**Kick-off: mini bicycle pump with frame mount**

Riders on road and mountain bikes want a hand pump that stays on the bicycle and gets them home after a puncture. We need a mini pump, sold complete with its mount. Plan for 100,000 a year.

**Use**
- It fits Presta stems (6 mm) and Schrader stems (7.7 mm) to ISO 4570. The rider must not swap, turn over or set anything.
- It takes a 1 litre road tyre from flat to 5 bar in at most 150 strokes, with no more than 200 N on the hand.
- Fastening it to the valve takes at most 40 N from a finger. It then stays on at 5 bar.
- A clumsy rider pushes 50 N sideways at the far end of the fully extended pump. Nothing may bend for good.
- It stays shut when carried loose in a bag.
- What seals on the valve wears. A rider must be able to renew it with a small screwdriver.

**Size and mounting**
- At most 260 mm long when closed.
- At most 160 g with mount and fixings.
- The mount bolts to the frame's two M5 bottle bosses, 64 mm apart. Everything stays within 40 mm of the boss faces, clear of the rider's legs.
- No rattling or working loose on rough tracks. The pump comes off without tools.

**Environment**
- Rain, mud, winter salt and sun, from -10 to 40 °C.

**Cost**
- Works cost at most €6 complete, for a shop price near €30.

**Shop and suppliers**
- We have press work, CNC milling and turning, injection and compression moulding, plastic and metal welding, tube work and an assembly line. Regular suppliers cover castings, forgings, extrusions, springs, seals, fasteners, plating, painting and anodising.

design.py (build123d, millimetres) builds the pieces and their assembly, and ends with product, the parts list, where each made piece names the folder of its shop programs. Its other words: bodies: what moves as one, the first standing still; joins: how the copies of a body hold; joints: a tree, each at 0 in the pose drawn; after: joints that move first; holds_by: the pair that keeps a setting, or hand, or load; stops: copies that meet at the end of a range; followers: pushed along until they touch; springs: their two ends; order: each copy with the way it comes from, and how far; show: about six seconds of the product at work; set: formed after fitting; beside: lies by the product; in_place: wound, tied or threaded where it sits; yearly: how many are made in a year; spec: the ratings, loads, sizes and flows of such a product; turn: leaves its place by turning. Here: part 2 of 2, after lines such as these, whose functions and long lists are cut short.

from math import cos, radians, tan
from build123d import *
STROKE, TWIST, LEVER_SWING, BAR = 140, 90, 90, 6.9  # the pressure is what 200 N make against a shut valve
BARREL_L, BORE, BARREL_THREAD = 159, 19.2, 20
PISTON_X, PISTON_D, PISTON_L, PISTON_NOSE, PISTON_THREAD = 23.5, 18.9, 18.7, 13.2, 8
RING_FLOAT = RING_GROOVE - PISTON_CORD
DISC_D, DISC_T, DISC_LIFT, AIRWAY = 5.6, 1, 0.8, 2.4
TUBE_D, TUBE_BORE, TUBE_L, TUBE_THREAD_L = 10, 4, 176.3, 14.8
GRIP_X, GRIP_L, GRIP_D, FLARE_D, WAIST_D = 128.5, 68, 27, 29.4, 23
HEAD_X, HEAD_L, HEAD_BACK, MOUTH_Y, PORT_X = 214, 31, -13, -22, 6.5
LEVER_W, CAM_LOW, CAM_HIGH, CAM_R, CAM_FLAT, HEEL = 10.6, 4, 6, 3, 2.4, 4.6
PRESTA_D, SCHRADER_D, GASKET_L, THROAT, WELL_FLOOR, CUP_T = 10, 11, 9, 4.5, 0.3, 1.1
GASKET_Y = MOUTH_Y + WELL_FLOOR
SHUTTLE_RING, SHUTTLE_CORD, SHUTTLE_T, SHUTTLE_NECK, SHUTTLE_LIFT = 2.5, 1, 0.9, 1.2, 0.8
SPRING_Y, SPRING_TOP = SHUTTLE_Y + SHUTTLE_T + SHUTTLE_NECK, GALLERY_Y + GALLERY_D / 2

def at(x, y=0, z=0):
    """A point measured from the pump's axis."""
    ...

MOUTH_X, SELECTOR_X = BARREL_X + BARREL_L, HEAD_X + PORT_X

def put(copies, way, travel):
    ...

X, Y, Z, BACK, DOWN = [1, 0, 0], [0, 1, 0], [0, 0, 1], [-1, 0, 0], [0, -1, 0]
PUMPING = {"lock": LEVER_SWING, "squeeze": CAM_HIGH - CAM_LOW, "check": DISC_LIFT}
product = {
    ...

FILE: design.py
    "springs": [
        {"copy": "Shuttle spring-1", "from": ["plunger", at(SELECTOR_X, SPRING_TOP)], "to": ["shuttle", at(SELECTOR_X, SPRING_Y)]},
        # The gaskets are rubber springs that return the plunger; their bulge onto the stem is not drawn
        *[{"copy": copy, "from": ["frame", at(HEAD_X + x, GASKET_Y)], "to": ["plunger", at(HEAD_X + x, GASKET_Y + GASKET_L)]}
          for copy, x in (("Presta gasket-1", -PORT_X), ("Schrader gasket-1", PORT_X))],
    ],

    "stops": [
        {"joint": "pump.slide", "at": 0, "between": ["Guide bush-1", "Bumper-1"]},
        {"joint": "pump.slide", "at": STROKE, "between": ["Guide bush-1", "Piston-1"]},
        {"joint": "pump.turn", "at": 0, "between": ["Guide bush-1", "Grip-1"]},
        {"joint": "lock", "at": 0, "between": ["Lever-1", "Head-1"]},
        {"joint": "lock", "at": LEVER_SWING, "between": ["Lever-1", "Head-1"]},
        {"joint": "check", "at": 0, "between": ["Check disc-1", "Piston-1"]},
        {"joint": "check", "at": DISC_LIFT, "between": ["Check disc-1", "Inner tube-1"]},
        {"joint": "shuttle", "at": 0, "between": ["Shuttle O-ring-1", "Seat plug-1"]},
        {"joint": "shuttle", "at": SHUTTLE_LIFT, "between": ["Shuttle-1", "Plunger-1"]},
    ],
    "order": [
        {"group": "selector", "steps": [
            {"put": ["Shuttle-1"]}, put(["Shuttle O-ring-1"], DOWN, 12), put(["Shuttle O-ring-2"], Y, 6), put(["Shuttle spring-1"], Y, 6)]},
        {"group": "plunger", "steps": [
            {"put": ["Plunger-1"]}, put(["Gallery ball-1"], BACK, 5), put(["@selector"], DOWN, 15), put(["Seat plug-1"], DOWN, 15),
            put(["Plunger seal-1"], Y, 8)]},
        {"group": "ports", "steps": [{"put": ["Retainer-1"]}, put(["Presta gasket-1", "Schrader gasket-1"], Y, 15)]},
        {"group": "tube", "steps": [{"put": ["Inner tube-1"]}, put(["Joint O-ring-1"], BACK, 18), put(["Joint O-ring-2"], X, 5)]},
        {"group": "piston", "steps": [{"put": ["Piston-1"]}, put(["Piston O-ring-1"], BACK, 20), put(["Check disc-1"], X, 20)]},
        {"group": "cap", "steps": [{"put": ["End cap-1"]}, put(["Cap O-ring-1"], X, 10)]},
        {"put": ["Head-1"]}, put(["Grip-1"], BACK, 30), put(["@tube"], BACK, 80),
        put(["Saddle-1"], Y, 30), put(["Lever-1"], Y, 20), put(["Pivot pin-1"], Z, 25),
        put(["@plunger"], DOWN, 40), put(["@ports"], DOWN, 20), put(["Retainer screw-1", "Retainer screw-2"], DOWN, 15),
        # The barrel is crimped onto the bush while both are drawn out, and is then closed and locked
        put(["Bumper-1"], BACK, 175), put(["Guide bush-1"], BACK, 195) | {"turn": {"at": at(MOUTH_X), "axis": BACK, "angle": TWIST}},
        put(["@piston"], BACK, 22), put(["Barrel-1"], BACK, 170), put(["@cap"], BACK, 15), put(["Clip-1"], [0, 0, -1], 30),
        {"put": ["Strap-1"], "in_place": "wound"},  # stretched from hook to hook
        put(["Screw-1", "Screw-2"], Z, 20),
    ],
    "show": [
        {"move": {"lock": LEVER_SWING}, "seconds": 0.8},
        {"move": {"pump.turn": TWIST}, "seconds": 0.5},
        *[{"move": {"inlet": RING_FLOAT, "check": 0}, "seconds": 0.1},
          {"move": {"pump.slide": STROKE}, "seconds": 0.8},
          {"move": {"inlet": 0, "check": DISC_LIFT}, "seconds": 0.1},
          {"move": {"pump.slide": 0}, "seconds": 0.8}] * 2,
        {"move": {"pump.turn": 0, "check": 0}, "seconds": 0.5},
        {"move": {"lock": 0}, "seconds": 0.8},
    ],
    # The screws fix the clip to a bicycle's bottle bosses
    "beside": ["Screw-1", "Screw-2"],
    "spec": {
        "size": [230, None, None],
        "grams": 140,
        "work": [{"drive": "lock", "by": "finger", "out": "squeeze", "travel": CAM_HIGH - CAM_LOW, "newtons": 220}],
        "loads": [{"in": "Barrel-1", "bar": BAR}, {"in": "Inner tube-1", "bar": BAR}, {"in": "Head-1", "bar": BAR},
                  {"joint": "lock", "newtons": 40}, {"joint": "pump.slide", "newtons": 200}],
        "flows": [
            {"of": "air", "bar": BAR, "in": at(GRIP_X, (TUBE_D + BORE) / 4), "out": at(PISTON_X - PISTON_L),
             "open": {"inlet": RING_FLOAT}, "shut": {"inlet": 0}},
            *[{"of": "air", "bar": BAR, "in": at(PISTON_X - PISTON_L), "out": at(HEAD_X + x, MOUTH_Y + 2), "bore": 1.5,
               "open": PUMPING | {"shuttle": lift}, "shut": PUMPING | {"shuttle": SHUTTLE_LIFT - lift}}
              for x, lift in ((-PORT_X, 0), (PORT_X, SHUTTLE_LIFT))],
        ],
    },
}
